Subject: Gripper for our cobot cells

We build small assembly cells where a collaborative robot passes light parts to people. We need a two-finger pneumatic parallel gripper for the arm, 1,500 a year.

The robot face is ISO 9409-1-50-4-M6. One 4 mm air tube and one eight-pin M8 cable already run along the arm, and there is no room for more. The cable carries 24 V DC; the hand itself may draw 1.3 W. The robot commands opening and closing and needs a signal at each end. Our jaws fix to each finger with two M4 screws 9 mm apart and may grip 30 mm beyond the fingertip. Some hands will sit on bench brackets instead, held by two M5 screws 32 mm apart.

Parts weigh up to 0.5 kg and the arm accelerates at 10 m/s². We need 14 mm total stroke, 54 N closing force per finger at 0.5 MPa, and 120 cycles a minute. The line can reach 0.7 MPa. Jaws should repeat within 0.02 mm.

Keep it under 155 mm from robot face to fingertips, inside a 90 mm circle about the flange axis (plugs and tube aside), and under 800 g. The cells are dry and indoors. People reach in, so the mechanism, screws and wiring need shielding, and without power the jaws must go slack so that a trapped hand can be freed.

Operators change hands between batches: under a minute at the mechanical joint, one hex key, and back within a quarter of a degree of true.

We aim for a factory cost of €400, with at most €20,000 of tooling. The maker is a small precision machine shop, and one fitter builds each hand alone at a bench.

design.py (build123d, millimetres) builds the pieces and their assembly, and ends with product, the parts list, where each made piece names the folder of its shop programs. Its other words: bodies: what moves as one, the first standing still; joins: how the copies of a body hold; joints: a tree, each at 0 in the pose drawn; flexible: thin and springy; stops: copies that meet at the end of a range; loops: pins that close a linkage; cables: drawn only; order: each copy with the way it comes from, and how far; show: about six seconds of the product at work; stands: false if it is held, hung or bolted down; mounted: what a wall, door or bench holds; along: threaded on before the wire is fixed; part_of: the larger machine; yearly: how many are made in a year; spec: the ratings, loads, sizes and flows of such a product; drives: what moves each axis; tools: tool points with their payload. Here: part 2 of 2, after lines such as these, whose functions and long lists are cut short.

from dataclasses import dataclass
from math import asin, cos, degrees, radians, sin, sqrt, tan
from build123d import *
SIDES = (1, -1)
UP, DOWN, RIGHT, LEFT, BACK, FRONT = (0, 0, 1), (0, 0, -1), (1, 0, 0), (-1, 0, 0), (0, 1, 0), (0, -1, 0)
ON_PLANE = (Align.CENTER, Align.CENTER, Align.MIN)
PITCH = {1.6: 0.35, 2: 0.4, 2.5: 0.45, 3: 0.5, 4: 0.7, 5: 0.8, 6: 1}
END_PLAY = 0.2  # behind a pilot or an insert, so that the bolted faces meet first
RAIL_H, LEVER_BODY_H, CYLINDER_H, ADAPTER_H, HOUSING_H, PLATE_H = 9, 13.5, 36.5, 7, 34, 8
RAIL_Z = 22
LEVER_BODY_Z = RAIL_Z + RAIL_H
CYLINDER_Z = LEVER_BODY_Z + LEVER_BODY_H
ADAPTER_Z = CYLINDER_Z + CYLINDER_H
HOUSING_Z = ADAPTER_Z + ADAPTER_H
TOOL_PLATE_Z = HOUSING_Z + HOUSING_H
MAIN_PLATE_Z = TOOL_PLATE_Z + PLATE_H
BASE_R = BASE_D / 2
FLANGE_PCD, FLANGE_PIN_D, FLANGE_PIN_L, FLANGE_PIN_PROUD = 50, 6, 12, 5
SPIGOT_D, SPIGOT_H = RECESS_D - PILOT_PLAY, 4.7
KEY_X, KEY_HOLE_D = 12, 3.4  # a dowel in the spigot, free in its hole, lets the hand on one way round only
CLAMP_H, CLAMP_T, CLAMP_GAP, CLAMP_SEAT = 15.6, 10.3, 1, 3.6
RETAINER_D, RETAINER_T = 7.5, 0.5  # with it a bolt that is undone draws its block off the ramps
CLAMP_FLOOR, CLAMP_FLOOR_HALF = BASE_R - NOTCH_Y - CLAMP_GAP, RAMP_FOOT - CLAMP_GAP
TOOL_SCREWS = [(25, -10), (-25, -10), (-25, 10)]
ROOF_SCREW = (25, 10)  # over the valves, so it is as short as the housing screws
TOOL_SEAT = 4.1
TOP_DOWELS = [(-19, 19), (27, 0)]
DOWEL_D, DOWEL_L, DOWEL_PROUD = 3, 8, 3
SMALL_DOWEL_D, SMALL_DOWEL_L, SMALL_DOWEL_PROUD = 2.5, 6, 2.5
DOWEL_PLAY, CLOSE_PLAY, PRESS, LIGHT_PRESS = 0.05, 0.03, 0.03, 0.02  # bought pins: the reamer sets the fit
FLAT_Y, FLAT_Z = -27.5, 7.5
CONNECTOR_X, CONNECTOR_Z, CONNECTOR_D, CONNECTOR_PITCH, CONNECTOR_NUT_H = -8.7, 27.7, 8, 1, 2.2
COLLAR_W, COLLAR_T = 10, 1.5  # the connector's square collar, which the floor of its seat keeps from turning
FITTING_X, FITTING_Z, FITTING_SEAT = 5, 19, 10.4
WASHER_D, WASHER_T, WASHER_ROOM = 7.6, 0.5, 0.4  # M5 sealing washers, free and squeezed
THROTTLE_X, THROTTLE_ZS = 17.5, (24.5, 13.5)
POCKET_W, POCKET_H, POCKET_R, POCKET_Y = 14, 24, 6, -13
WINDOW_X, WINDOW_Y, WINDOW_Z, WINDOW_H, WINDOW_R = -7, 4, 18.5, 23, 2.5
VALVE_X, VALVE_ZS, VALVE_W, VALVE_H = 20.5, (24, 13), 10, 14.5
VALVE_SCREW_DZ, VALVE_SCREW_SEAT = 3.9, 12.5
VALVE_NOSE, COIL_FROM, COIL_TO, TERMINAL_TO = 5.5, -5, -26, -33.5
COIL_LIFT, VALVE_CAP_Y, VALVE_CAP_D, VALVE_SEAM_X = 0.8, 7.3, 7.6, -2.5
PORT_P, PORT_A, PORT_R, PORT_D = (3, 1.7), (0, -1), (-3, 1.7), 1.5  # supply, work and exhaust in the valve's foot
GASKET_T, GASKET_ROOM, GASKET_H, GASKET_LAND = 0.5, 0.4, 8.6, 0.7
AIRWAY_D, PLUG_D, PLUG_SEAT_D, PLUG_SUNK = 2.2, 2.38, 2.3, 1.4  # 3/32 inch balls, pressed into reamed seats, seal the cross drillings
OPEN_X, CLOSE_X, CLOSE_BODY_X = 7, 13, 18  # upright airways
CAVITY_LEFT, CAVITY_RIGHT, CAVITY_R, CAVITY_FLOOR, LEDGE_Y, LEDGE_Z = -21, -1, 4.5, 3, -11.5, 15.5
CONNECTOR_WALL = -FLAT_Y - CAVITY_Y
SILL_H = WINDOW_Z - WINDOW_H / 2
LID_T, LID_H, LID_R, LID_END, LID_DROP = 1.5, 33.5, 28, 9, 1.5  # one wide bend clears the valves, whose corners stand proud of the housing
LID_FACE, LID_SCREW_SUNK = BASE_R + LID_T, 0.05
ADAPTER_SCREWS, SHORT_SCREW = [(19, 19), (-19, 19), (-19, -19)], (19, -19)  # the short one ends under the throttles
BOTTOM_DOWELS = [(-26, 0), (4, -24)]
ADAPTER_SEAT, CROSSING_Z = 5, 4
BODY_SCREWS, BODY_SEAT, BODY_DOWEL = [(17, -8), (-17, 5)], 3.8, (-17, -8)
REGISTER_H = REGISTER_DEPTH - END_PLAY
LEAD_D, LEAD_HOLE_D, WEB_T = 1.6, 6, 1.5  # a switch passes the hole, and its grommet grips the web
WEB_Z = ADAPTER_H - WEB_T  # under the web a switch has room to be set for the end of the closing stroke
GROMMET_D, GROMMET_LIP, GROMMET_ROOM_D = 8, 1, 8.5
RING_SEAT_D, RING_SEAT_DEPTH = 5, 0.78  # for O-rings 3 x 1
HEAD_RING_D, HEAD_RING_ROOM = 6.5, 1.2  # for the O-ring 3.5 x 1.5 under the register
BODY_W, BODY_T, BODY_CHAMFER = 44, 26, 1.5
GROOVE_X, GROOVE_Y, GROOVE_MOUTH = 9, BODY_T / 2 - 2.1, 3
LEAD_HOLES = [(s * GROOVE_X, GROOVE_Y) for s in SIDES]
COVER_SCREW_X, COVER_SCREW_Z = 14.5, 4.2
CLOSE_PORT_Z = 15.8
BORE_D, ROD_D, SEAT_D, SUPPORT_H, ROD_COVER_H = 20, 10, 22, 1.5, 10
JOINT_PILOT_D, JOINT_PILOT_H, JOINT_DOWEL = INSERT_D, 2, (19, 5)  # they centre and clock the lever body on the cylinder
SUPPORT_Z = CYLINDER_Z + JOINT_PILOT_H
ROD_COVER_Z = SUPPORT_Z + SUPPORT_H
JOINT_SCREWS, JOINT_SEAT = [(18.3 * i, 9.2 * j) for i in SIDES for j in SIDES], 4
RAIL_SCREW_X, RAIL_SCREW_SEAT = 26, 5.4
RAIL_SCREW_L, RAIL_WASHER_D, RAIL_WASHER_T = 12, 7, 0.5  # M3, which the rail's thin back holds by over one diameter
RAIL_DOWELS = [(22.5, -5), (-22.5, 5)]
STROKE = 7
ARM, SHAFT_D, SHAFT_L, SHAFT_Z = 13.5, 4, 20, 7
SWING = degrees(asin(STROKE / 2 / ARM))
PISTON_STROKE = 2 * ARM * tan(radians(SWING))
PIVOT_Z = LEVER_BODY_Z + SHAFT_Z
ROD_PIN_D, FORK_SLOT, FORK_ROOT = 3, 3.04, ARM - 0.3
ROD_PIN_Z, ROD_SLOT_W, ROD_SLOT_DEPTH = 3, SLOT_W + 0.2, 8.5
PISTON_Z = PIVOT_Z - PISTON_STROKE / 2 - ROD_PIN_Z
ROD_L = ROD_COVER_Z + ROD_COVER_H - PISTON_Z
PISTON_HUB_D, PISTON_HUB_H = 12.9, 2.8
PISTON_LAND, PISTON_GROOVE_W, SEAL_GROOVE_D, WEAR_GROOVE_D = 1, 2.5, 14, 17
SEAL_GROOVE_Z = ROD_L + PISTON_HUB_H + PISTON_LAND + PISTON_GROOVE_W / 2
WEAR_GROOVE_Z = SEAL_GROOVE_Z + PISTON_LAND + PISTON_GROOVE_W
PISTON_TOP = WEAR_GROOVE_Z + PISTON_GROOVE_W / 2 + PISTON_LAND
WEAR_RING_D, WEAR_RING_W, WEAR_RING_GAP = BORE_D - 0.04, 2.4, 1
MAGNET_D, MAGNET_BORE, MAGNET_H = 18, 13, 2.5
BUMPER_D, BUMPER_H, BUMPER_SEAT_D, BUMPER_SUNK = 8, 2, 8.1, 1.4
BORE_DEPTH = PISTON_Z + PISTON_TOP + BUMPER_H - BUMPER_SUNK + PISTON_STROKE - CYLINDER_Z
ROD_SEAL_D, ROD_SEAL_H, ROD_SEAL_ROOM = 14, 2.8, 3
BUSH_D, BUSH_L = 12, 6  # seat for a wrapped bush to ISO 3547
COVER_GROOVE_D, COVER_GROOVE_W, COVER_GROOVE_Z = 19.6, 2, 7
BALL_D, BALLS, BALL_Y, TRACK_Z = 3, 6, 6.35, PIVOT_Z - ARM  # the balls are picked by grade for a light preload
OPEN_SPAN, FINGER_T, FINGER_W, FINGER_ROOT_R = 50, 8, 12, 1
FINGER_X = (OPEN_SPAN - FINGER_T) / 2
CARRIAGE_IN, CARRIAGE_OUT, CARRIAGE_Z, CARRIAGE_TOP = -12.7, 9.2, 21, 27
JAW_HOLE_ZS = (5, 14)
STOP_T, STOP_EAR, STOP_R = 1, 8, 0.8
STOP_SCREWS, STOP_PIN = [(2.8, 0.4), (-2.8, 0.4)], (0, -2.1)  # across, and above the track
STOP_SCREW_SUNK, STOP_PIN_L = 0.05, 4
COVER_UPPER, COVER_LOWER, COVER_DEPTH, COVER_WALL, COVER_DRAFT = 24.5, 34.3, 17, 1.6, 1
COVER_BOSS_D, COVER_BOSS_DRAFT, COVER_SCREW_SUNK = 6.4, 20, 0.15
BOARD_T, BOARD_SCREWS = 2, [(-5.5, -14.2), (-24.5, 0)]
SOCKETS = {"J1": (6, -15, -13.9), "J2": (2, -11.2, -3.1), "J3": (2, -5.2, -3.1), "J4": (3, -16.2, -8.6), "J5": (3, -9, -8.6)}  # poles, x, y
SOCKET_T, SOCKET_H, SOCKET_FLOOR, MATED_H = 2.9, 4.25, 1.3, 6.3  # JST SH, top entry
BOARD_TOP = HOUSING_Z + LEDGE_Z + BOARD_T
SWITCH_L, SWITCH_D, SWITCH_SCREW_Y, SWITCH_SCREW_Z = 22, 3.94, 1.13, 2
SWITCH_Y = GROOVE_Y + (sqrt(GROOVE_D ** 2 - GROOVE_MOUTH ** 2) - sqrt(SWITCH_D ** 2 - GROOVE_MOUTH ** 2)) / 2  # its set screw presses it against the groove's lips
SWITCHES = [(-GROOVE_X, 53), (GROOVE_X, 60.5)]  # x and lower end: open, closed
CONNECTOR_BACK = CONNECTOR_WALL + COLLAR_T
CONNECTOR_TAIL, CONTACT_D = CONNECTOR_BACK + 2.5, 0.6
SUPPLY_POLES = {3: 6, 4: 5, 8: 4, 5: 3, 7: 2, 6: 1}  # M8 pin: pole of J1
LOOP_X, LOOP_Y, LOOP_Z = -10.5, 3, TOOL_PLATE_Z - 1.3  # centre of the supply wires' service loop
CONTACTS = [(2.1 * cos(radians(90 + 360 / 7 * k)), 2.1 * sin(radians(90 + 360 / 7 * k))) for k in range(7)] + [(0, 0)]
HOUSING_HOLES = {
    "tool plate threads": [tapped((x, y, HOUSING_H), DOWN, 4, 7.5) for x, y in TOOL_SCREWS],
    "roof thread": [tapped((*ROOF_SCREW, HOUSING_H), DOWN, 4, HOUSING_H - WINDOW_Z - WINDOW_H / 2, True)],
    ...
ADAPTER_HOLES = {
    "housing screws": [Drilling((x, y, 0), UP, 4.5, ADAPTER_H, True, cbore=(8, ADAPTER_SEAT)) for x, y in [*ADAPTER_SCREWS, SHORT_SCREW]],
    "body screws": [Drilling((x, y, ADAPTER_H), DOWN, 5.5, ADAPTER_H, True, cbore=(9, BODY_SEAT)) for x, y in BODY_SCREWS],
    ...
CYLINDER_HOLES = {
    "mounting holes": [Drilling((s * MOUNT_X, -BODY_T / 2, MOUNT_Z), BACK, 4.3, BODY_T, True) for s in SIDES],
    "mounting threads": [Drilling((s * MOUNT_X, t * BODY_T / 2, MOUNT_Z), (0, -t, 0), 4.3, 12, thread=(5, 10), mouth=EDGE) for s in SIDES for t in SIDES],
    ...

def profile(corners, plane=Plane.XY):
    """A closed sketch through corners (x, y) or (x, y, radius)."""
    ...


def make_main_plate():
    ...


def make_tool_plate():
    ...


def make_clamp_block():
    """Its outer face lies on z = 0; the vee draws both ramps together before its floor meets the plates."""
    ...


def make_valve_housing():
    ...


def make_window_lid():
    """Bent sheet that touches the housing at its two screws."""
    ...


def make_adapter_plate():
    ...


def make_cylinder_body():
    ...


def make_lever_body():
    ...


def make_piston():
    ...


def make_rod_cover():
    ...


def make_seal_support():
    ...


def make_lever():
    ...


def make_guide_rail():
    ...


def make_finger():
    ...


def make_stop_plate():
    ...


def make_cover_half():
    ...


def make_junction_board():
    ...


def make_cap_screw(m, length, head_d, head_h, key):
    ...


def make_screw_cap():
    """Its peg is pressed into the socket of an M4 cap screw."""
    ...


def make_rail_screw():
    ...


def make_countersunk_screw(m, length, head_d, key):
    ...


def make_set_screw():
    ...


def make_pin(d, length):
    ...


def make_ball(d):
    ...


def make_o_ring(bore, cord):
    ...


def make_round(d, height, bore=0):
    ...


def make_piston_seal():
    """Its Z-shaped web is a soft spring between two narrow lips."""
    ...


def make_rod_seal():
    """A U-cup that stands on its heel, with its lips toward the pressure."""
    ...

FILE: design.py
def make_wear_ring():
    with BuildPart() as ring:
        Cylinder(WEAR_RING_D / 2, WEAR_RING_W)
        Hole(WEAR_GROOVE_D / 2)
        with Locations((-WEAR_RING_D / 2, 0, 0)):
            Box(ROD_D, WEAR_RING_GAP, ROD_D, rotation=(45, 0, 0), mode=Mode.SUBTRACT)
    return ring.part


def make_grommet():
    bore, neck, lip = LEAD_D / 2, LEAD_HOLE_D / 2, GROMMET_D / 2
    with BuildPart() as grommet:
        revolve(profile([(bore, -GROMMET_LIP), (lip, -GROMMET_LIP, 0.6), (lip, 0), (neck, 0), (neck, WEB_T), (lip, WEB_T), (lip, WEB_T + GROMMET_LIP, 0.6), (bore, WEB_T + GROMMET_LIP)], Plane.XZ))
    return grommet.part


def gasket_recess():
    with BuildSketch(Plane.XZ) as sketch:
        RectangleRounded(9, GASKET_H, 1)
        with GridLocations(0, 2 * VALVE_SCREW_DZ, 1, 2):
            Circle(1.4, mode=Mode.SUBTRACT)
    return sketch.sketch


def cut_ports(depth):
    with BuildSketch(Plane.XZ) as ports:
        with Locations(PORT_P, PORT_A, PORT_R):
            Circle(PORT_D / 2)
    extrude(ports.sketch, depth, dir=BACK, mode=Mode.SUBTRACT)


def make_valve_gasket():
    """A ring round each port, on an H of webs that places it in the valve's recess; the rest of the recess takes up the squeezed rubber."""
    with BuildPart() as gasket:
        with BuildSketch(Plane.XZ) as rings:
            with Locations(PORT_P, PORT_A, PORT_R):
                Circle(PORT_D / 2 + GASKET_LAND)
            with Locations((PORT_P[0], 0), (PORT_R[0], 0)):
                Rectangle(GASKET_LAND, GASKET_H)
            with Locations(PORT_A):
                Rectangle(PORT_P[0] - PORT_R[0], GASKET_LAND)
        extrude(rings.sketch, GASKET_T, dir=BACK)
        cut_ports(GASKET_T)
    return gasket.part


def make_valve_body():
    """Its foot lies on y = 0, with the origin between the two screws."""
    with BuildPart() as valve:
        with Locations((COIL_FROM, 0, 0)):
            Box(VALVE_NOSE - COIL_FROM, VALVE_H, VALVE_W, align=(Align.MIN, Align.MIN, Align.CENTER))
        fillet(valve.edges().filter_by(Axis.Z).sort_by_distance((VALVE_NOSE, VALVE_H, 0))[0], 0.8)
        with BuildSketch(Plane.YZ.offset(VALVE_NOSE)):
            with Locations((VALVE_CAP_Y, 0)):
                Circle(VALVE_CAP_D / 2)
            with Locations((12.6, 0)):
                Rectangle(1.4, 7)
        extrude(amount=-1, mode=Mode.SUBTRACT)
        with Locations((VALVE_SEAM_X, VALVE_H, 0)):
            Box(0.8, 1.2, VALVE_W, mode=Mode.SUBTRACT)  # seam between the body and the coil's yoke
        for width, start in ((2.2, 0), (3.3, VALVE_SCREW_SEAT)):
            with BuildSketch(Plane.XZ.offset(-start)):
                with GridLocations(0, 2 * VALVE_SCREW_DZ + 2, 1, 2):
                    SlotCenterToCenter(2, width, rotation=90)
            extrude(amount=-VALVE_H, mode=Mode.SUBTRACT)
        extrude(gasket_recess(), GASKET_ROOM, dir=BACK, mode=Mode.SUBTRACT)
        cut_ports(4)
    return valve.part


def make_valve_cap():
    with BuildPart() as cap:
        revolve(profile([(0, -1), (VALVE_CAP_D / 2, -1), (VALVE_CAP_D / 2, -0.3), (3.3, 0.2), (2.6, 0.2), (2.3, -0.3), (1.6, -0.3), (1.3, 0.2), (0, 0.2)], Plane.XZ))
    return cap.part


def make_valve_button():
    with BuildPart() as button:
        with BuildSketch(Plane.XZ.offset(-VALVE_H)):
            with Locations((1.5, 0)):
                RectangleRounded(5, 4.2, 0.5)
        extrude(amount=-1.2)
        with Locations((2.2, VALVE_H + 1.2, 0)):
            Box(1, 1, 2.6, mode=Mode.SUBTRACT)
    return button.part


def make_valve_block(start, end):
    with BuildPart() as block:
        with BuildSketch(Plane.YZ.offset(start)):
            with Locations(((COIL_LIFT + VALVE_H) / 2, 0)):
                RectangleRounded(VALVE_H - COIL_LIFT, VALVE_W, 0.6)
        extrude(amount=end - start)
    return block.part


def make_throttle():
    """M5 stud, hexagon, silencer with its vents, lock nut and slotted needle."""
    with BuildPart() as throttle:
        revolve(profile([(0, -3.5), (2.5, -3.5), (2.5, 0), (3.8, 0), (3.8, 4.6), (2.8, 4.6), (2.8, 7.2), (2.1, 7.2), (2.1, 9.3), (1.8, 9.6), (0, 9.6)], Plane.XZ))
        for flats, start, height in ((8, 0, 3), (7, 4.6, 2)):
            with BuildSketch(Plane.XY.offset(start)):
                RegularPolygon(flats / 2, 6, major_radius=False, rotation=20)
                Circle(0.56 * flats, mode=Mode.INTERSECT)
            extrude(amount=height)
        with Locations((0, 0, 9.6)):
            Box(3, 0.7, 2, mode=Mode.SUBTRACT)
        with Locations((0, 0, -3.5)):
            Cylinder(1, 8.2, align=ON_PLANE, mode=Mode.SUBTRACT)
        with Locations(Plane.YZ * Pos(0, 3.75)):
            Hole(0.65)
    return throttle.part


def make_fitting():
    with BuildPart() as fitting:
        revolve(profile([(1.1, -3.5), (2.5, -3.5), (2.5, 0), (4, 0), (4, 11), (3.7, 11.3), (2.9, 11.3), (2.9, 9.5), (3.3, 9.5), (3.3, 7.5), (2, 7.5), (2, 1), (1.1, 1)], Plane.XZ))  # for 4 mm tube
        with BuildSketch(Plane.XY.offset(1)):
            RegularPolygon(1.25, 6, major_radius=False)  # for a 2.5 mm key
        extrude(amount=-3, mode=Mode.SUBTRACT)
    return fitting.part


def make_release_button():
    with BuildPart() as button:
        revolve(profile([(2.05, 7.5), (2.7, 7.5), (3.25, 9.5), (2.87, 9.5), (2.87, 12.4), (3.8, 12.4), (3.8, 14, 0.4), (2.3, 14), (2.05, 13.7)], Plane.XZ))
    return button.part


def make_connector():
    """M8 x 1 plug to IEC 61076-2-104, mounted from behind: one thread takes its nut and the robot's cable."""
    barrel = CONNECTOR_D / 2
    with BuildPart() as shell:
        revolve(profile([(0, -CONNECTOR_WALL), (barrel, -CONNECTOR_WALL), (barrel, 7.5), (3.5, 8), (3.5, 10), (0, 10)], Plane.XZ))
        with BuildSketch(Plane.XY.offset(-CONNECTOR_BACK)):
            RectangleRounded(COLLAR_W, COLLAR_W, 1)
        extrude(amount=COLLAR_T)
        Hole(3)
    return shell.part


def make_connector_nut():
    with BuildPart() as nut:
        with BuildSketch():
            RegularPolygon(5, 6, major_radius=False)
            Circle(5.6, mode=Mode.INTERSECT)
        extrude(amount=CONNECTOR_NUT_H)
        Cone(5 + CONNECTOR_NUT_H, 4.9, CONNECTOR_NUT_H, align=ON_PLANE, mode=Mode.INTERSECT)
        Hole(CONNECTOR_D / 2)
    return nut.part


def make_connector_insert():
    with BuildPart() as insert:
        with BuildSketch(Plane.XY.offset(-CONNECTOR_BACK)):
            Circle(3 + PRESS / 2)
            with Locations(CONTACTS):
                Circle((CONTACT_D - PRESS) / 2, mode=Mode.SUBTRACT)
        extrude(amount=CONNECTOR_BACK + 5)
        with BuildSketch(Plane.XY.offset(5)):
            Circle(3)
            Circle(2.75, mode=Mode.SUBTRACT)
        extrude(amount=4.8)
    return insert.part


def make_switch():
    with BuildPart() as switch:
        with BuildSketch():
            Circle(SWITCH_D / 2)
            Rectangle(GROOVE_MOUTH - 0.2, BODY_T / 2 - GROOVE_Y, align=(Align.CENTER, Align.MIN))
        extrude(amount=SWITCH_L)
        with Locations(Plane.XZ * Pos(0, SWITCH_SCREW_Z)):
            Hole(1.25)
        with Locations((0, BODY_T / 2 - GROOVE_Y, 9)):
            Box(1.6, 0.4, 3, mode=Mode.SUBTRACT)  # lamp window
    return switch.part


def plug_section(poles, tight=0):
    """The plug's nose, with the rib that keys it."""
    with BuildSketch() as sketch:
        Rectangle(poles + 1 + tight, 1.7 + tight)
        with Locations((0, 1)):
            Rectangle(poles - 1, 0.3)
    return sketch.sketch


def make_socket(poles):
    with BuildPart() as socket:
        Box(poles + 2, SOCKET_T, SOCKET_H, align=ON_PLANE)
        extrude(Pos(0, 0, SOCKET_FLOOR) * plug_section(poles), SOCKET_H, mode=Mode.SUBTRACT)
    return socket.part


def make_plug(poles):
    with BuildPart() as plug:
        extrude(Pos(0, 0, SOCKET_FLOOR) * plug_section(poles, 2 * PRESS), SOCKET_H - SOCKET_FLOOR)
        with Locations((0, 0, SOCKET_H)):
            Box(poles + 2, SOCKET_T, MATED_H - SOCKET_H, align=ON_PLANE)
    return plug.part


def facing(at, way):
    """The place of a part whose own z axis points along way."""
    return Plane(at, x_dir=BACK if way[0] else RIGHT, z_dir=way).location


def sunk(hole):
    return Pos(Vector(hole.at) + Vector(hole.along) * PLUG_SUNK)


HALF_TURNS = [Rot(0, 0, 0), Rot(0, 0, 180)]
FINGER_PLACES = [turn * Pos(FINGER_X, 0, 0) for turn in HALF_TURNS]
STOP_PLACES = [finger * Plane((x, 0, TRACK_Z), x_dir=(0, s, 0), z_dir=(s, 0, 0)).location for finger in FINGER_PLACES for x, s in ((CARRIAGE_OUT, 1), (CARRIAGE_IN, -1))]
BALL_PITCH = (CARRIAGE_OUT - CARRIAGE_IN) / BALLS  # a row has half the stroke and 0.4 more to spare for rolling
VALVE_PLACES = [Pos(VALVE_X, WINDOW_Y, HOUSING_Z + z) for z in VALVE_ZS]
CONNECTOR_PLACE = facing((CONNECTOR_X, FLAT_Y, HOUSING_Z + CONNECTOR_Z), FRONT)
PORT_SEATS = [facing((FITTING_X, FLAT_Y + FITTING_SEAT, HOUSING_Z + FITTING_Z), FRONT), *[facing((THROTTLE_X, POCKET_Y, HOUSING_Z + z), FRONT) for z in THROTTLE_ZS]]
FITTING_PLACE, *THROTTLE_PLACES = [seat * Pos(0, 0, WASHER_ROOM) for seat in PORT_SEATS]
PLUGGED = [(HOUSING_Z, h) for name in ("supply gallery", "work galleries", "supply riser") for h in HOUSING_HOLES[name]]
PLUGGED += [(ADAPTER_Z, ADAPTER_HOLES["crossing"][0]), (CYLINDER_Z, CYLINDER_HOLES["closing port"][0])]
SOCKET_PLACES = {n: [Pos(x, y, BOARD_TOP) for poles, x, y in SOCKETS.values() if poles == n] for n in (6, 2, 3)}
CLAMP_PLACES = [turn * facing((0, -BASE_R, MAIN_PLATE_Z), BACK) for turn in HALF_TURNS]

if __name__ == "__main__":
    clamp_block, lever, finger, stop_plate, cover_half = make_clamp_block(), make_lever(), make_finger(), make_stop_plate(), make_cover_half()
    clamp_bolt, body_screw, retainer = make_cap_screw(5, 20, 8.5, 3.5, 4), make_cap_screw(5, 12, 8.5, 3.5, 4), make_round(RETAINER_D, RETAINER_T, 5 - 2 * PRESS)
    tool_screw, housing_screw, rail_screw = make_cap_screw(4, 10, 7, 4, 3), make_cap_screw(4, 8, 7, 4, 3), make_rail_screw()
    joint_screw, board_screw, valve_screw = make_cap_screw(3, 14, 5.5, 3, 2.5), make_cap_screw(2, 5, 3.8, 2, 1.5), make_cap_screw(2, 16, 3, 1.6, 1.3)
    cover_screw, stop_screw, set_screw = make_countersunk_screw(3, 8, 6, 2), make_countersunk_screw(1.6, 4, 3, 0.9), make_set_screw()
    dowel, small_dowel, shaft, stop_pin = make_pin(DOWEL_D, DOWEL_L), make_pin(SMALL_DOWEL_D, SMALL_DOWEL_L), make_pin(SHAFT_D, SHAFT_L), make_round(1, STOP_PIN_L, 0.6)
    ball, ball_plug, port_ring, contact = make_ball(BALL_D), make_ball(PLUG_D), make_o_ring(3, 1), make_round(CONTACT_D, CONNECTOR_TAIL + 9.3)
    valve_body, valve_cap, valve_button, valve_gasket = make_valve_body(), make_valve_cap(), make_valve_button(), make_valve_gasket()
    valve_coil, valve_terminal = make_valve_block(COIL_FROM, COIL_TO), make_valve_block(COIL_TO, TERMINAL_TO)
    throttle, washer, switch, grommet = make_throttle(), make_round(WASHER_D, WASHER_T, 5), make_switch(), make_grommet()
    valve_socket, valve_plug, switch_socket, switch_plug = make_socket(2), make_plug(2), make_socket(3), make_plug(3)
    screw_cap = make_screw_cap()
    assembly = Compound(children=[
        Pos(0, 0, MAIN_PLATE_Z) * make_main_plate(),  # Main plate-1
        Pos(-FLANGE_PCD / 2, 0, MAIN_PLATE_Z + PLATE_H + FLANGE_PIN_PROUD - FLANGE_PIN_L) * make_pin(FLANGE_PIN_D, FLANGE_PIN_L),  # Flange pin-1
        *[place * clamp_block for place in CLAMP_PLACES],  # Clamp block
        *[turn * facing((0, CLAMP_SEAT - BASE_R, MAIN_PLATE_Z), FRONT) * clamp_bolt for turn in HALF_TURNS],  # Clamp bolt
        *[place * Pos(0, 0, CLAMP_FLOOR + END_PLAY) * retainer for place in CLAMP_PLACES],  # Bolt retainer
        Pos(0, 0, TOOL_PLATE_Z) * make_tool_plate(),  # Tool plate-1
        *[Pos(x, y, MAIN_PLATE_Z - TOOL_SEAT) * tool_screw for x, y in TOOL_SCREWS],  # Tool plate screw
        Pos(0, 0, HOUSING_Z) * make_valve_housing(),  # Valve housing-1
        Pos(0, 0, HOUSING_Z - LID_DROP) * make_window_lid(),  # Window lid-1
        *[facing((x, y, ADAPTER_Z + ADAPTER_SEAT), DOWN) * housing_screw for x, y in ADAPTER_SCREWS],  # Housing screw
        Pos(*ROOF_SCREW, MAIN_PLATE_Z - TOOL_SEAT) * housing_screw,  # Housing screw-4
        facing((*SHORT_SCREW, ADAPTER_Z + ADAPTER_SEAT), DOWN) * make_cap_screw(4, 6, 7, 4, 3),  # Short housing screw-1
        *[facing((x, y, ADAPTER_Z + ADAPTER_SEAT), DOWN) * Pos(0, 0, 4) * screw_cap for x, y in [*ADAPTER_SCREWS, SHORT_SCREW]],  # Screw cap
        *[Pos(x, y, TOOL_PLATE_Z + DOWEL_PROUD - DOWEL_L) * dowel for x, y in TOP_DOWELS],  # Dowel
        *[Pos(x, y, HOUSING_Z - DOWEL_PROUD) * dowel for x, y in BOTTOM_DOWELS],  # Dowel
        Pos(*BODY_DOWEL, ADAPTER_Z + DOWEL_PROUD - DOWEL_L) * dowel,  # Dowel-5
        Pos(KEY_X, 0, MAIN_PLATE_Z - SPIGOT_H - DOWEL_PROUD) * dowel,  # Dowel-6
        *[Pos(0, 0, z) * sunk(hole) * ball_plug for z, hole in PLUGGED],  # Ball plug
        *[place * valve_body for place in VALVE_PLACES],  # Valve body
        *[place * facing((VALVE_NOSE, VALVE_CAP_Y, 0), RIGHT) * valve_cap for place in VALVE_PLACES],  # Valve cap
        *[place * valve_button for place in VALVE_PLACES],  # Valve override
        *[place * valve_coil for place in VALVE_PLACES],  # Valve coil
        *[place * valve_terminal for place in VALVE_PLACES],  # Valve terminal
        *[place * valve_gasket for place in VALVE_PLACES],  # Valve gasket
        *[place * facing((0, VALVE_SCREW_SEAT, s * VALVE_SCREW_DZ), BACK) * valve_screw for place in VALVE_PLACES for s in SIDES],  # Valve screw
        *[seat * washer for seat in PORT_SEATS],  # Sealing washer
        *[place * throttle for place in THROTTLE_PLACES],  # Throttle
        FITTING_PLACE * make_fitting(),  # Air fitting-1
        FITTING_PLACE * make_release_button(),  # Release collar-1
        CONNECTOR_PLACE * make_connector(),  # Connector-1
        CONNECTOR_PLACE * make_connector_nut(),  # Connector nut-1
        CONNECTOR_PLACE * make_connector_insert(),  # Connector insert-1
        *[CONNECTOR_PLACE * Pos(x, y, -CONNECTOR_TAIL) * contact for x, y in CONTACTS],  # Connector contact
        Pos(0, 0, HOUSING_Z + LEDGE_Z) * make_junction_board(),  # Junction board-1
        *[Pos(x, y, BOARD_TOP) * board_screw for x, y in BOARD_SCREWS],  # Board screw
        SOCKET_PLACES[6][0] * make_socket(6),  # Supply socket-1
        SOCKET_PLACES[6][0] * make_plug(6),  # Supply plug-1
        *[place * valve_socket for place in SOCKET_PLACES[2]],  # Valve socket
        *[place * valve_plug for place in SOCKET_PLACES[2]],  # Valve lead plug
        *[place * switch_socket for place in SOCKET_PLACES[3]],  # Signal socket
        *[place * switch_plug for place in SOCKET_PLACES[3]],  # Signal plug
        Pos(0, 0, ADAPTER_Z) * make_adapter_plate(),  # Adapter plate-1
        *[Pos(x, y, HOUSING_Z - BODY_SEAT) * body_screw for x, y in BODY_SCREWS],  # Body screw
        *[Pos(x, 0, z - RING_SEAT_DEPTH / 2) * port_ring for x, z in ((OPEN_X, HOUSING_Z), (CLOSE_X, HOUSING_Z), (CLOSE_BODY_X, ADAPTER_Z))],  # Port O-ring
        Pos(OPEN_X, 0, ADAPTER_Z - REGISTER_H - HEAD_RING_ROOM / 2) * make_o_ring(3.5, 1.5),  # Head O-ring-1
        *[Pos(x, y, ADAPTER_Z + WEB_Z) * grommet for x, y in LEAD_HOLES],  # Grommet
        Pos(0, 0, CYLINDER_Z) * make_cylinder_body(),  # Cylinder body-1
        *[Pos(x, SWITCH_Y, z) * switch for x, z in SWITCHES],  # Position switch
        *[facing((x, GROOVE_Y + SWITCH_SCREW_Y, z + SWITCH_SCREW_Z), BACK) * set_screw for x, z in SWITCHES],  # Set screw
        Pos(0, 0, PISTON_Z) * make_piston(),  # Piston-1
        Pos(0, 0, PISTON_Z + SEAL_GROOVE_Z) * make_piston_seal(),  # Piston seal-1
        Pos(0, 0, PISTON_Z + WEAR_GROOVE_Z) * make_wear_ring(),  # Wear ring-1
        Pos(0, 0, PISTON_Z + ROD_L + PISTON_HUB_H - MAGNET_H) * make_round(MAGNET_D, MAGNET_H, MAGNET_BORE),  # Magnet-1
        Pos(0, 0, PISTON_Z + PISTON_TOP - BUMPER_SUNK) * make_round(BUMPER_D, BUMPER_H),  # Bumper-1
        facing((0, -ROD_D / 2, PISTON_Z + ROD_PIN_Z), BACK) * make_pin(ROD_PIN_D, ROD_D),  # Rod pin-1
        Pos(0, 0, ROD_COVER_Z) * make_rod_cover(),  # Rod cover-1
        Pos(0, 0, ROD_COVER_Z + COVER_GROOVE_Z) * make_o_ring(19.5, 1.5),  # Rod cover O-ring-1
        Pos(0, 0, ROD_COVER_Z + ROD_SEAL_ROOM) * make_round(BUSH_D + PRESS, BUSH_L, ROD_D),  # Rod bush-1
        Pos(0, 0, ROD_COVER_Z) * make_rod_seal(),  # Rod seal-1
        Pos(0, 0, SUPPORT_Z) * make_seal_support(),  # Seal support-1
        Pos(0, 0, LEVER_BODY_Z) * make_lever_body(),  # Lever body-1
        *[facing((x, y, LEVER_BODY_Z + JOINT_SEAT), DOWN) * joint_screw for x, y in JOINT_SCREWS],  # Joint screw
        *[turn * Pos(ARM, 0, PIVOT_Z) * Rot(0, -SWING, 0) * Rot(90, 0, 0) * lever for turn in HALF_TURNS],  # Lever
        *[facing((s * ARM, -SHAFT_L / 2, PIVOT_Z), BACK) * shaft for s in SIDES],  # Lever shaft
        Pos(0, 0, RAIL_Z) * make_guide_rail(),  # Guide rail-1
        *[Pos(s * RAIL_SCREW_X, 0, CYLINDER_Z - RAIL_SCREW_SEAT) * rail_screw for s in SIDES],  # Rail screw
        *[Pos(x, y, LEVER_BODY_Z - SMALL_DOWEL_PROUD) * small_dowel for x, y in RAIL_DOWELS],  # Rail dowel
        Pos(*JOINT_DOWEL, CYLINDER_Z + SMALL_DOWEL_PROUD - SMALL_DOWEL_L) * small_dowel,  # Joint dowel-1
        *[place * finger for place in FINGER_PLACES],  # Finger
        *[place * Pos(CARRIAGE_IN + (k + 0.5) * BALL_PITCH, s * BALL_Y, TRACK_Z) * ball for place in FINGER_PLACES for k in range(BALLS) for s in SIDES],  # Guide ball
        *[place * stop_plate for place in STOP_PLACES],  # Stop plate
        *[place * Pos(x, y, STOP_T - STOP_SCREW_SUNK) * stop_screw for place in STOP_PLACES for x, y in STOP_SCREWS],  # Stop plate screw
        *[place * Pos(*STOP_PIN, STOP_T - STOP_PIN_L) * stop_pin for place in STOP_PLACES],  # Stop plate pin
        *[turn * cover_half for turn in HALF_TURNS],  # Cover half
        *[turn * facing((s * COVER_SCREW_X, COVER_SCREW_SUNK - COVER_DEPTH, CYLINDER_Z + COVER_SCREW_Z), FRONT) * cover_screw for turn in HALF_TURNS for s in SIDES],  # Cover screw
        *[facing((x * (LID_FACE - LID_SCREW_SUNK), y * (LID_FACE - LID_SCREW_SUNK), HOUSING_Z + SILL_H / 2), (x, y, 0)) * cover_screw for x, y in ((1, 0), (0, 1))],  # Cover screw
    ])


def copies(name, first, last):
    return [f"{name}-{k}" for k in range(first, last + 1)]


def male(d, start, end, pitch=None):
    return [{"male": True, "d": d, "pitch": pitch or PITCH[d], "from": [0, 0, start], "to": [0, 0, end]}]


def put(names, way=None, travel=30):
    step = {"put": [names] if isinstance(names, str) else names}
    return {**step, "from": way, "travel": travel} if way else step


def wire(d, colour, *points):
    return {"d": d, "finish": f"{colour} plastic", "through": [["frame", at, way] for at, way in points]}


def pole(socket, number=None):
    """Where a lead enters a plug on the board: at one pole, or in the middle."""
    poles, x, y = SOCKETS[socket]
    return (x + (number - (poles + 1) / 2 if number else 0), y, BOARD_TOP + MATED_H)


def supply_wire(pin, colour):
    """From its sleeved joint round the service loop, which lets the plug come 35 mm out of the housing."""
    tail = tuple((CONNECTOR_PLACE * Pos(*CONTACTS[pin - 1], -CONNECTOR_TAIL)).position)
    x, y, z = pole("J1", SUPPLY_POLES[pin])
    radius, bend = LOOP_X - x, 3
    return wire(0.6, colour, (tail, BACK), ((LOOP_X + radius, tail[1] + 9, LOOP_Z), BACK), ((LOOP_X + radius, LOOP_Y, LOOP_Z), BACK), ((LOOP_X, LOOP_Y + radius, LOOP_Z), LEFT),
                ((x, LOOP_Y, LOOP_Z), FRONT), ((x, y + bend, LOOP_Z), FRONT), ((x, y, LOOP_Z - bend), DOWN), ((x, y, z), DOWN))


def valve_wire(valve, number, colour):
    start = (VALVE_X + (COIL_TO + TERMINAL_TO) / 2 + number - 1.5, WINDOW_Y + COIL_LIFT, HOUSING_Z + VALVE_ZS[valve] + 3.5)
    end = pole(("J2", "J3")[valve], number)
    if valve == 0:
        return wire(0.7, colour, (start, FRONT), ((end[0], end[1] + 4, start[2]), FRONT), (end, DOWN))
    rise_y, bend = start[1] - 2.8, (start[1] - 2.8 - end[1]) / 2
    return wire(0.7, colour, (start, FRONT), ((start[0] + 1, rise_y, start[2] + 3), (0.6, 0, 1)), ((end[0], rise_y, end[2] + 3), UP),
                ((end[0], rise_y - bend, end[2] + 3 + bend), FRONT), ((end[0], end[1], end[2] + 3), DOWN), (end, DOWN))


def switch_lead(switch, socket, crown, *climb):
    """Through its grommet, up beside the valves, over at the height crown, and down into its plug."""
    x, z = SWITCHES[switch]
    foot, end, bend = Vector(*climb[-1][0][:2], crown), Vector(*pole(socket)[:2], crown), 6
    way = (end - foot).normalized()
    over = [(foot - Vector(UP) * bend, UP), (foot + way * bend, way), (end - way * bend, way)]
    grommet = [((x, GROOVE_Y, ADAPTER_Z + WEB_Z + lip), UP) for lip in (-GROMMET_LIP, WEB_T + GROMMET_LIP)]
    return wire(LEAD_D, "grey", ((x, SWITCH_Y, z + SWITCH_L), UP), *grommet, *climb, *[(tuple(at), tuple(to)) for at, to in over], (pole(socket), DOWN))


def port(valve, place):
    return (VALVE_X + place[0], WINDOW_Y - 1, HOUSING_Z + VALVE_ZS[valve] + place[1])


def lever_steps(k, side):
    """Held by its tip, a lever is hooked on the rod pin from below and swung up into the slot; it is let go when its shaft is in."""
    swing = 75
    slant = radians(swing - SWING)
    hook = put(f"Lever-{k}", (side * cos(slant), 0, -sin(slant)))
    return [{**hook, "turn": {"at": [0, 0, PISTON_Z + ROD_PIN_Z], "axis": [0, side, 0], "angle": swing}}, put(f"Lever shaft-{k}", FRONT)]


def clamp_steps(k, way):
    steps = [put(f"Clamp block-{k}"), put(f"Clamp bolt-{k}", way), put(f"Bolt retainer-{k}", tuple(-v for v in way))]
    return [{"group": f"clamp {k}", "steps": steps}, put(f"@clamp {k}", way)]

def finger_steps(k, way):
    """A finger slides in with its inner stop plate on; the balls follow from the open end."""
    back, outer, inner = tuple(-v for v in way), 2 * k - 1, 2 * k
    return [{"group": f"finger {k}", "steps": [put(f"Finger-{k}"), put(f"Stop plate pin-{inner}", back), put(f"Stop plate pin-{outer}", way), put(f"Stop plate-{inner}", back),
                                               put(copies("Stop plate screw", 2 * inner - 1, 2 * inner), back)]},
            put(f"@finger {k}", way, 35), put(copies("Guide ball", 2 * BALLS * (k - 1) + 1, 2 * BALLS * k), way, 35),
            put(f"Stop plate-{outer}", way), put(copies("Stop plate screw", 2 * outer - 1, 2 * outer), way)]


def finger_body(k):
    return [f"Finger-{k}", *copies("Guide ball", 2 * BALLS * (k - 1) + 1, 2 * BALLS * k), *copies("Stop plate", 2 * k - 1, 2 * k),
            *copies("Stop plate screw", 4 * k - 3, 4 * k), *copies("Stop plate pin", 2 * k - 1, 2 * k)]


ALUMINIUM, GUIDE_STEEL = "aluminium 6061-T6", "stainless steel 420"
GUIDE_FINISH, SCREW_FINISH = "#56676f steel", "zinc steel"
VALVE = "3/2 solenoid valve, 10 mm, base mounted, normally closed, 24 V DC 0.4 W, with varistor and manual override"
FITTING = "push-in fitting M5 for 4 mm tube, with hexagon socket"
CONNECTOR = "M8 panel connector, rear mounting, 8 pins, 30 V 1.5 A"
VALVE_PARTS = ("Valve body", "Valve cap", "Valve override", "Valve coil", "Valve terminal")
PLUG_PAIRS = [("Supply socket-1", "Supply plug-1"), *zip(copies("Valve socket", 1, 2) + copies("Signal socket", 1, 2), copies("Valve lead plug", 1, 2) + copies("Signal plug", 1, 2))]
TIP_X, TIP_Z = ARM + STROKE / 2, PIVOT_Z - ARM * cos(radians(SWING))
HANDS = (("right", 1), ("left", -1))

product = {
    "name": "Pneumatic parallel gripper for collaborative robots",
    "yearly": 1500,
    "part_of": "collaborative robot",
    "stands": False,
    "mounted": ["Main plate-1"],
    "pieces": {
        "Main plate": {"folder": "main_plate", "material": ALUMINIUM, "finish": "aluminium"},
        "Tool plate": {"folder": "tool_plate", "material": ALUMINIUM, "finish": "aluminium"},
        "Clamp block": {"folder": "clamp_block", "material": "steel C45", "finish": "nickel"},
        "Valve housing": {"folder": "valve_housing", "material": ALUMINIUM, "finish": "aluminium"},
        "Window lid": {"folder": "window_lid", "material": ALUMINIUM, "finish": "aluminium"},
        "Adapter plate": {"folder": "adapter_plate", "material": ALUMINIUM, "finish": "aluminium"},
        "Cylinder body": {"folder": "cylinder_body", "material": "aluminium 6063-T6", "finish": "aluminium"},
        "Lever body": {"folder": "lever_body", "material": ALUMINIUM, "finish": "aluminium"},
        "Piston": {"folder": "piston", "material": "stainless steel 303", "finish": "stainless steel"},
        "Rod cover": {"folder": "rod_cover", "material": ALUMINIUM, "finish": "aluminium"},
        "Seal support": {"folder": "seal_support", "material": ALUMINIUM, "finish": "aluminium"},
        "Lever": {"folder": "lever", "material": GUIDE_STEEL, "finish": "stainless steel"},
        "Guide rail": {"folder": "guide_rail", "material": GUIDE_STEEL, "finish": GUIDE_FINISH},
        "Finger": {"folder": "finger", "material": GUIDE_STEEL, "finish": "stainless steel"},
        "Stop plate": {"folder": "stop_plate", "material": "stainless steel 304", "finish": GUIDE_FINISH},
        "Cover half": {"folder": "cover_half", "material": "ABS", "finish": "#e6e7e3 plastic"},
        "Junction board": {"folder": "junction_board", "material": "FR4", "finish": "green plastic"},
        "Clamp bolt": {"bought": "low head cap screw DIN 6912 M5x20", "material": "steel", "finish": SCREW_FINISH, "threads": male(5, 0, -20)},
        "Bolt retainer": {"bought": "push-on retaining washer for M5 screws, 7.5 x 0.5", "material": "PA6", "finish": "black plastic"},
        "Body screw": {"bought": "low head cap screw DIN 6912 M5x12", "material": "steel", "finish": SCREW_FINISH, "threads": male(5, 0, -12)},
        "Tool plate screw": {"bought": "ISO4762 M4x10", "finish": SCREW_FINISH},
        "Housing screw": {"bought": "ISO4762 M4x8", "finish": SCREW_FINISH},
        "Short housing screw": {"bought": "ISO4762 M4x6", "finish": SCREW_FINISH},
        "Screw cap": {"bought": "push-in cap for the 3 mm hexagon socket of an M4 cap screw, 7.6 x 0.8", "material": "PA6", "finish": "black plastic"},
        "Rail screw": {"bought": "cap screw with captive washer ISO 10644 M3x12", "material": "steel", "finish": SCREW_FINISH, "threads": male(3, 0, RAIL_WASHER_T - RAIL_SCREW_L)},
        "Joint screw": {"bought": "ISO4762 M3x14", "finish": SCREW_FINISH},
        "Board screw": {"bought": "ISO4762 M2x5", "finish": SCREW_FINISH},
        "Valve screw": {"bought": "small head cap screw M2x16", "material": "steel", "finish": SCREW_FINISH, "threads": male(2, 0, -16)},
        "Cover screw": {"bought": "countersunk socket screw DIN 7991 M3x8 with nylon locking patch", "material": "steel", "finish": SCREW_FINISH, "threads": male(3, -1.5, -8)},
        "Stop plate screw": {"bought": "countersunk socket screw M1.6x4", "material": "stainless steel", "finish": GUIDE_FINISH, "threads": male(1.6, -0.7, -4)},
        "Set screw": {"bought": "ISO4026 M2.5x3"},
        "Flange pin": {"bought": "ISO2338 6x12"},
        "Dowel": {"bought": "ISO2338 3x8"},
        "Rail dowel": {"bought": "ISO2338 2.5x6"},
        "Joint dowel": {"bought": "ISO2338 2.5x6"},
        "Lever shaft": {"bought": "hardened dowel pin ISO 8734 4x20", "material": "bearing steel 100Cr6", "finish": "steel"},
        "Rod pin": {"bought": "hardened dowel pin ISO 8734 3x10", "material": "bearing steel 100Cr6", "finish": "steel"},
        "Stop plate pin": {"bought": "spring pin ISO 8752 1x4", "material": "spring steel", "finish": "blackened steel"},
        "Guide ball": {"bought": "BALL 3"},
        "Ball plug": {"bought": "BALL 2.38"},
        "Port O-ring": {"bought": "ORING 3x1", "material": "rubber NBR"},
        "Head O-ring": {"bought": "ORING 3.5x1.5", "material": "rubber NBR"},
        "Grommet": {"bought": "membrane grommet for a 6 mm hole in a 1.5 mm wall, pierced by the lead", "material": "rubber NBR", "finish": "black rubber"},
        "Piston seal": {"bought": "low-friction pneumatic piston seal, double acting, Z profile, 20 x 14 x 2.24", "material": "rubber NBR", "finish": "black rubber"},
        "Wear ring": {"bought": "split piston wear ring 20 x 17 x 2.4", "material": "acetal (POM)", "finish": "white plastic", "flexible": True},
        "Rod bush": {"bought": "wrapped plain bush ISO 3547 10 x 12 x 6, bronze lined with PTFE", "material": "phosphor bronze", "finish": "bronze"},
        "Rod cover O-ring": {"bought": "ORING 19.5x1.5", "material": "rubber NBR"},
        "Rod seal": {"bought": "low-friction pneumatic rod lip seal, U-cup, 10 x 14 x 2.8", "material": "rubber NBR", "finish": "black rubber"},
        "Magnet": {"bought": "ring magnet 18 x 13 x 2.5, bonded ferrite, axial, 0.28 T", "material": "magnet", "finish": "dark grey plastic", "grams": 1.1},
        "Bumper": {"bought": "urethane bumper disc 8 x 2", "material": "TPU", "finish": "#c9a24a plastic"},
        "Valve body": {"bought": VALVE, "material": "PBT-GF30", "finish": "#5d5d52 plastic", "grams": 3},
        "Valve cap": {"bought": VALVE, "material": "stainless steel", "finish": "stainless steel", "grams": 0.3},
        "Valve override": {"bought": VALVE, "material": "acetal (POM)", "finish": "#3f8fc0 plastic", "grams": 0.1},
        "Valve coil": {"bought": VALVE, "material": "steel", "finish": "#7191c4 plastic", "grams": 10},
        "Valve terminal": {"bought": VALVE, "material": "PBT-GF30", "finish": "black plastic", "grams": 1},
        "Valve gasket": {"bought": "base gasket for 10 mm valve, NBR", "material": "rubber NBR", "finish": "black rubber"},
        "Sealing washer": {"bought": "sealing washer M5, NBR", "material": "rubber NBR", "finish": "black rubber"},  # a steel core limits its squeeze
        "Throttle": {"bought": "exhaust throttle M5 with silencer and lock nut", "material": "brass", "finish": "chrome", "grams": 4, "threads": male(5, 0, -3.5)},
        "Air fitting": {"bought": FITTING, "material": "brass", "finish": "chrome", "grams": 3, "threads": male(5, 0, -3.5)},
        "Release collar": {"bought": FITTING, "material": "acetal (POM)", "finish": "#dededa plastic", "grams": 0.1},
        "Connector": {"bought": CONNECTOR, "material": "brass", "finish": "nickel", "grams": 3.5, "threads": male(CONNECTOR_D, 7.5, -3, CONNECTOR_PITCH)},
        "Connector nut": {"bought": "panel nut M8 x 1, 10 across flats", "material": "brass", "finish": "nickel",
                          "threads": [{"male": False, "d": CONNECTOR_D, "pitch": CONNECTOR_PITCH, "from": [0, 0, 0], "to": [0, 0, CONNECTOR_NUT_H]}]},
        "Connector insert": {"bought": CONNECTOR, "material": "PA6", "finish": "black plastic", "grams": 0.3},
        "Connector contact": {"bought": CONNECTOR, "material": "brass", "finish": "gold", "grams": 0.04},
        "Position switch": {"bought": "solid-state magnetic cylinder sensor for 4 mm groove, 2.8 mT, PNP, 24 V 40 mA", "material": "PBT-GF30", "finish": "#d9d9d4 plastic", "grams": 1.5,
                            "threads": [{"male": False, "d": 2.5, "pitch": PITCH[2.5], "from": [0, 2, SWITCH_SCREW_Z], "to": [0, -2, SWITCH_SCREW_Z]}]},
        "Supply socket": {"bought": "header JST BM06B-SRSS-TB, 50 V 1 A", "material": "PA6", "finish": "#e8e0c8 plastic"},
        "Valve socket": {"bought": "header JST BM02B-SRSS-TB, 50 V 1 A", "material": "PA6", "finish": "#e8e0c8 plastic"},
        "Signal socket": {"bought": "header JST BM03B-SRSS-TB, 50 V 1 A", "material": "PA6", "finish": "#e8e0c8 plastic"},
        "Supply plug": {"bought": "keyed plug JST SHR-06V-S", "material": "PA6", "finish": "white plastic"},
        "Valve lead plug": {"bought": "keyed plug JST SHR-02V-S", "material": "PA6", "finish": "white plastic"},
        "Signal plug": {"bought": "keyed plug JST SHR-03V-S", "material": "PA6", "finish": "white plastic"},
    },
    "bodies": {  # the balls roll half as far as the finger that they are listed with
        "frame": ["Main plate-1"],
        "piston": ["Piston-1", "Piston seal-1", "Wear ring-1", "Magnet-1", "Bumper-1", "Rod pin-1"],
        "right lever": ["Lever-1"],
        "left lever": ["Lever-2"],
        "right finger": finger_body(1),
        "left finger": finger_body(2),
    },
    "joins": [  # all screws but those of clamps, cover, lid, valves and switches are also set with medium thread locker
        *[[name, "Main plate-1", "press"] for name in ("Flange pin-1", "Dowel-6")],
        *[[f"Bolt retainer-{k}", f"Clamp bolt-{k}", "press"] for k in (1, 2)],
        *[[name, "Valve housing-1", "press"] for name in copies("Dowel", 1, 4) + copies("Ball plug", 1, 4)],
        ["Ball plug-5", "Adapter plate-1", "press"],
        ["Ball plug-6", "Cylinder body-1", "press"],
        ["Dowel-5", "Cylinder body-1", "press"],
        *[[name, "Lever body-1", "press"] for name in [*copies("Lever shaft", 1, 2), *copies("Rail dowel", 1, 2), "Joint dowel-1"]],
        ["Rod bush-1", "Rod cover-1", "press"],
        ["Connector insert-1", "Connector-1", "press"],  # connector and fitting are bought with their parts joined
        *[[name, "Connector insert-1", "press"] for name in copies("Connector contact", 1, 8)],
        ["Release collar-1", "Air fitting-1", "snap"],
        *[[f"Screw cap-{k}", f"Housing screw-{k}", "press"] for k in (1, 2, 3)],
        ["Screw cap-4", "Short housing screw-1", "press"],
        ["Rod pin-1", "Piston-1", "press"],
        ["Magnet-1", "Piston-1", "glue"],
        ["Bumper-1", "Piston-1", "glue"],
        *[[f"Stop plate pin-{k}", f"Finger-{(k + 1) // 2}", "press"] for k in range(1, 5)],
        *[[socket, "Junction board-1", "solder"] for socket, _ in PLUG_PAIRS],
        *[[plug, socket, "press"] for socket, plug in PLUG_PAIRS],  # friction locks that are unplugged by hand
    ],
    "joints": [
        {"name": "grip", "type": "slide", "on": "frame", "moves": "piston", "at": [0, 0, PISTON_Z + ROD_L], "axis": UP, "range": [0, PISTON_STROKE]},
        *[{"name": f"{hand} lever", "type": "hinge", "on": "frame", "moves": f"{hand} lever", "at": [s * ARM, 0, PIVOT_Z], "axis": [0, s, 0], "range": [0, 2 * SWING]} for hand, s in HANDS],
        *[{"name": f"{hand} finger", "type": "slide", "on": "frame", "moves": f"{hand} finger", "at": [s * TIP_X, 0, TRACK_Z], "axis": [-s, 0, 0], "range": [0, STROKE]} for hand, s in HANDS],
    ],
    "loops": [
        *[{"between": [f"{hand} lever", "piston"], "type": "slot", "at": [0, 0, PISTON_Z + ROD_PIN_Z], "axis": BACK, "along": [s * cos(radians(SWING)), 0, sin(radians(SWING))]} for hand, s in HANDS],
        *[{"between": [f"{hand} finger", f"{hand} lever"], "type": "slot", "at": [s * TIP_X, 0, TIP_Z], "axis": BACK, "along": UP} for hand, s in HANDS],
    ],
    "stops": [
        {"joint": "grip", "at": 0, "between": ["Piston-1", "Rod cover-1"]},
        {"joint": "grip", "at": PISTON_STROKE, "between": ["Bumper-1", "Cylinder body-1"]},
    ],
    "drives": [{"joint": "grip", "by": ["Cylinder body-1", "Piston-1"], "rated": 157, "peak": 220, "speed": 50}],  # opening, at 0.5 and 0.7 MPa; the rod side closes with 118 and 165 N
    "tools": [{"on": "Finger-1", "at": [FINGER_X - FINGER_T / 2, 0, sum(JAW_HOLE_ZS) / 2], "payload_kg": 0.5}],
    # One rail: 24 V DC from the robot's tool port, 135 mA at most, on M8 pins 5 (+) and 8 (0 V), to J1 of the board.
    # Opening valve (upper), 17 mA: robot output on pin 7, through J2, with suppressor D1.
    # Closing valve (lower), 17 mA: robot output on pin 6, through J3, with suppressor D2.
    # Open sensor, 10 mA and 40 mA of load: J4, to the robot's input on pin 4. Closed sensor: J5, to pin 3.
    "cables": [
        *[supply_wire(pin, colour) for pin, colour in ((3, "green"), (4, "yellow"), (5, "grey"), (6, "pink"), (7, "blue"), (8, "red"))],
        *[valve_wire(valve, number, colour) for valve in (0, 1) for number, colour in ((1, "red"), (2, "black"))],
        switch_lead(0, "J4", 118, ((-11.8, 11.2, 93.7), (-0.85, 0.1, 0.5)), ((-18.5, 11.8, 103), UP)),
        switch_lead(1, "J5", 119, ((4, 10.2, 94), (-1, -0.14, 0)), ((-9, 8.6, 92.4), (-1, -0.05, 0.1)), ((-15.8, 8, 100), UP)),
    ],
    "order": [
        put("Cylinder body-1"), put("Ball plug-6", RIGHT), put("Dowel-5", UP),
        {"group": "piston unit", "steps": [
            put("Piston-1"), put("Magnet-1", DOWN, 40), put("Bumper-1", UP), put("Piston seal-1", UP), put("Wear ring-1", UP),
            {"group": "rod cover", "steps": [put("Rod cover-1"), put("Rod bush-1", DOWN), put("Rod cover O-ring-1", UP), put("Rod seal-1", DOWN)]},
            put("@rod cover", DOWN, 40), put("Seal support-1", DOWN), put("Rod pin-1", FRONT)]},
        put("@piston unit", DOWN, 40),
        {"group": "lever body", "steps": [put("Lever body-1"), put("Joint dowel-1", UP), put(copies("Rail dowel", 1, 2), DOWN)]},
        put("@lever body", DOWN), put(copies("Joint screw", 1, 4), DOWN), *lever_steps(1, 1), *lever_steps(2, -1),
        {"group": "guide", "steps": [put("Guide rail-1"), *finger_steps(1, RIGHT), *finger_steps(2, LEFT)]},
        put("@guide", DOWN), put(copies("Rail screw", 1, 2), UP, 60),
        {"group": "adapter", "steps": [put("Adapter plate-1"), put("Ball plug-5", RIGHT)]},
        put(["Port O-ring-3", "Head O-ring-1"], UP), put("@adapter", UP), put(copies("Body screw", 1, 2), UP), put(copies("Port O-ring", 1, 2), UP),
        {"group": "housing", "steps": [
            put("Valve housing-1"), put(copies("Ball plug", 1, 3), RIGHT), put(["Ball plug-4", "Dowel-1", "Dowel-2"], UP), put(copies("Dowel", 3, 4), DOWN),
            put(copies("Sealing washer", 1, 3), FRONT), put(copies("Throttle", 1, 2), FRONT), put(["Air fitting-1", "Release collar-1"], FRONT)]},
        put("@housing", UP), put([*copies("Housing screw", 1, 3), "Short housing screw-1"], DOWN), put(copies("Screw cap", 1, 4), DOWN),
        # The air joints are shut before any lead is there. The switches go down through the empty housing, in view through its window.
        {"put": ["Position switch-2"], "path": [[0, 0, HOUSING_Z + 1 - SWITCHES[1][1]], [-2 * GROOVE_X, 0, 0], [0, 0, 40]]},
        put("Position switch-1", UP, 75), put(copies("Set screw", 1, 2), BACK),
        {"put": ["Grommet-1"], "path": [[0, 0, 20], [-2 * GROOVE_X, 0, 0], [0, 0, 25]]}, put("Grommet-2", UP, 45),  # each rides on its switch's lead
        {"group": "board", "steps": [put("Junction board-1"), put([socket for socket, _ in PLUG_PAIRS], UP)]},
        put("@board", UP), put(copies("Board screw", 1, 2), UP), put(copies("Valve gasket", 1, 2), BACK),
        *[{"put": [f"{part}-{k}" for part in VALVE_PARTS], "path": [[0, 0.6, 0], [50, 0, 0]]} for k in (1, 2)],
        put(copies("Valve screw", 1, 2), BACK, 35), put(copies("Valve screw", 3, 4), BACK, 35),
        {"put": ["Connector-1", "Connector insert-1", *copies("Connector contact", 1, 8)], "path": [[0, 19, 0], [0, 0, 20]]},  # ready wired, from inside; only its nut turns
        put("Connector nut-1", FRONT), put([plug for _, plug in PLUG_PAIRS], UP),
        put("Tool plate-1", UP), put([*copies("Tool plate screw", 1, 3), "Housing screw-4"], UP),
        put("Window lid-1", (sqrt(0.5), sqrt(0.5), 0)), put("Cover screw-5", RIGHT), put("Cover screw-6", BACK),
        put("Cover half-1", FRONT), put("Cover half-2", BACK), put(copies("Cover screw", 1, 2), FRONT), put(copies("Cover screw", 3, 4), BACK),
        {"group": "robot side", "steps": [put("Main plate-1"), put("Flange pin-1", UP), put("Dowel-6", DOWN)]},
        put("@robot side", UP), *clamp_steps(1, FRONT), *clamp_steps(2, BACK),
    ],
    "show": [{"move": {"grip": to}, "seconds": seconds} for to, seconds in ((PISTON_STROKE, 1.2), (PISTON_STROKE, 0.8), (0, 1.2), (0, 0.6), (PISTON_STROKE, 0.5), (0, 0.5), (PISTON_STROKE, 0.5), (0, 0.7))],
    "spec": {
        "grams": 673,
        "volts": 24,
        "watts": 1.3,
        "mates": [["Main plate-1", "PCD 50"], ["Finger-1", "M4"], ["Finger-2", "M4"], ["Cylinder body-1", "M5"]],
        "flows": [{"of": "air", "bar": 7, "in": start, "out": end, "bore": 1.2} for start, end in (
            *[((FITTING_X, FLAT_Y, HOUSING_Z + FITTING_Z), port(k, PORT_P)) for k in (0, 1)],
            (port(0, PORT_A), (OPEN_X, 0, CYLINDER_Z + BORE_DEPTH - 2)),
            (port(1, PORT_A), (BORE_D / 2, 0, CYLINDER_Z + CLOSE_PORT_Z)),
            *[(port(k, PORT_R), (THROTTLE_X, POCKET_Y - 3, HOUSING_Z + THROTTLE_ZS[k])) for k in (0, 1)])],
        "work": [{"drive": "grip", "by": "fluid", "out": f"{hand} finger", "travel": STROKE, "newtons": 54.2, "rated": 118} for hand, _ in HANDS],
        "loads": [{"in": "Cylinder body-1", "bar": 7}, {"on": "Finger-1", "newtons": 101, "way": LEFT, "at": [OPEN_SPAN / 2, 0, JAW_HOLE_ZS[0]]},  # opening at 0.7 MPa
                  {"on": "Finger-2", "newtons": 76, "way": LEFT, "at": [FINGER_T - OPEN_SPAN / 2, 0, -30]}],  # closing at 0.7 MPa, on a jaw that reaches past the tip
    },
}
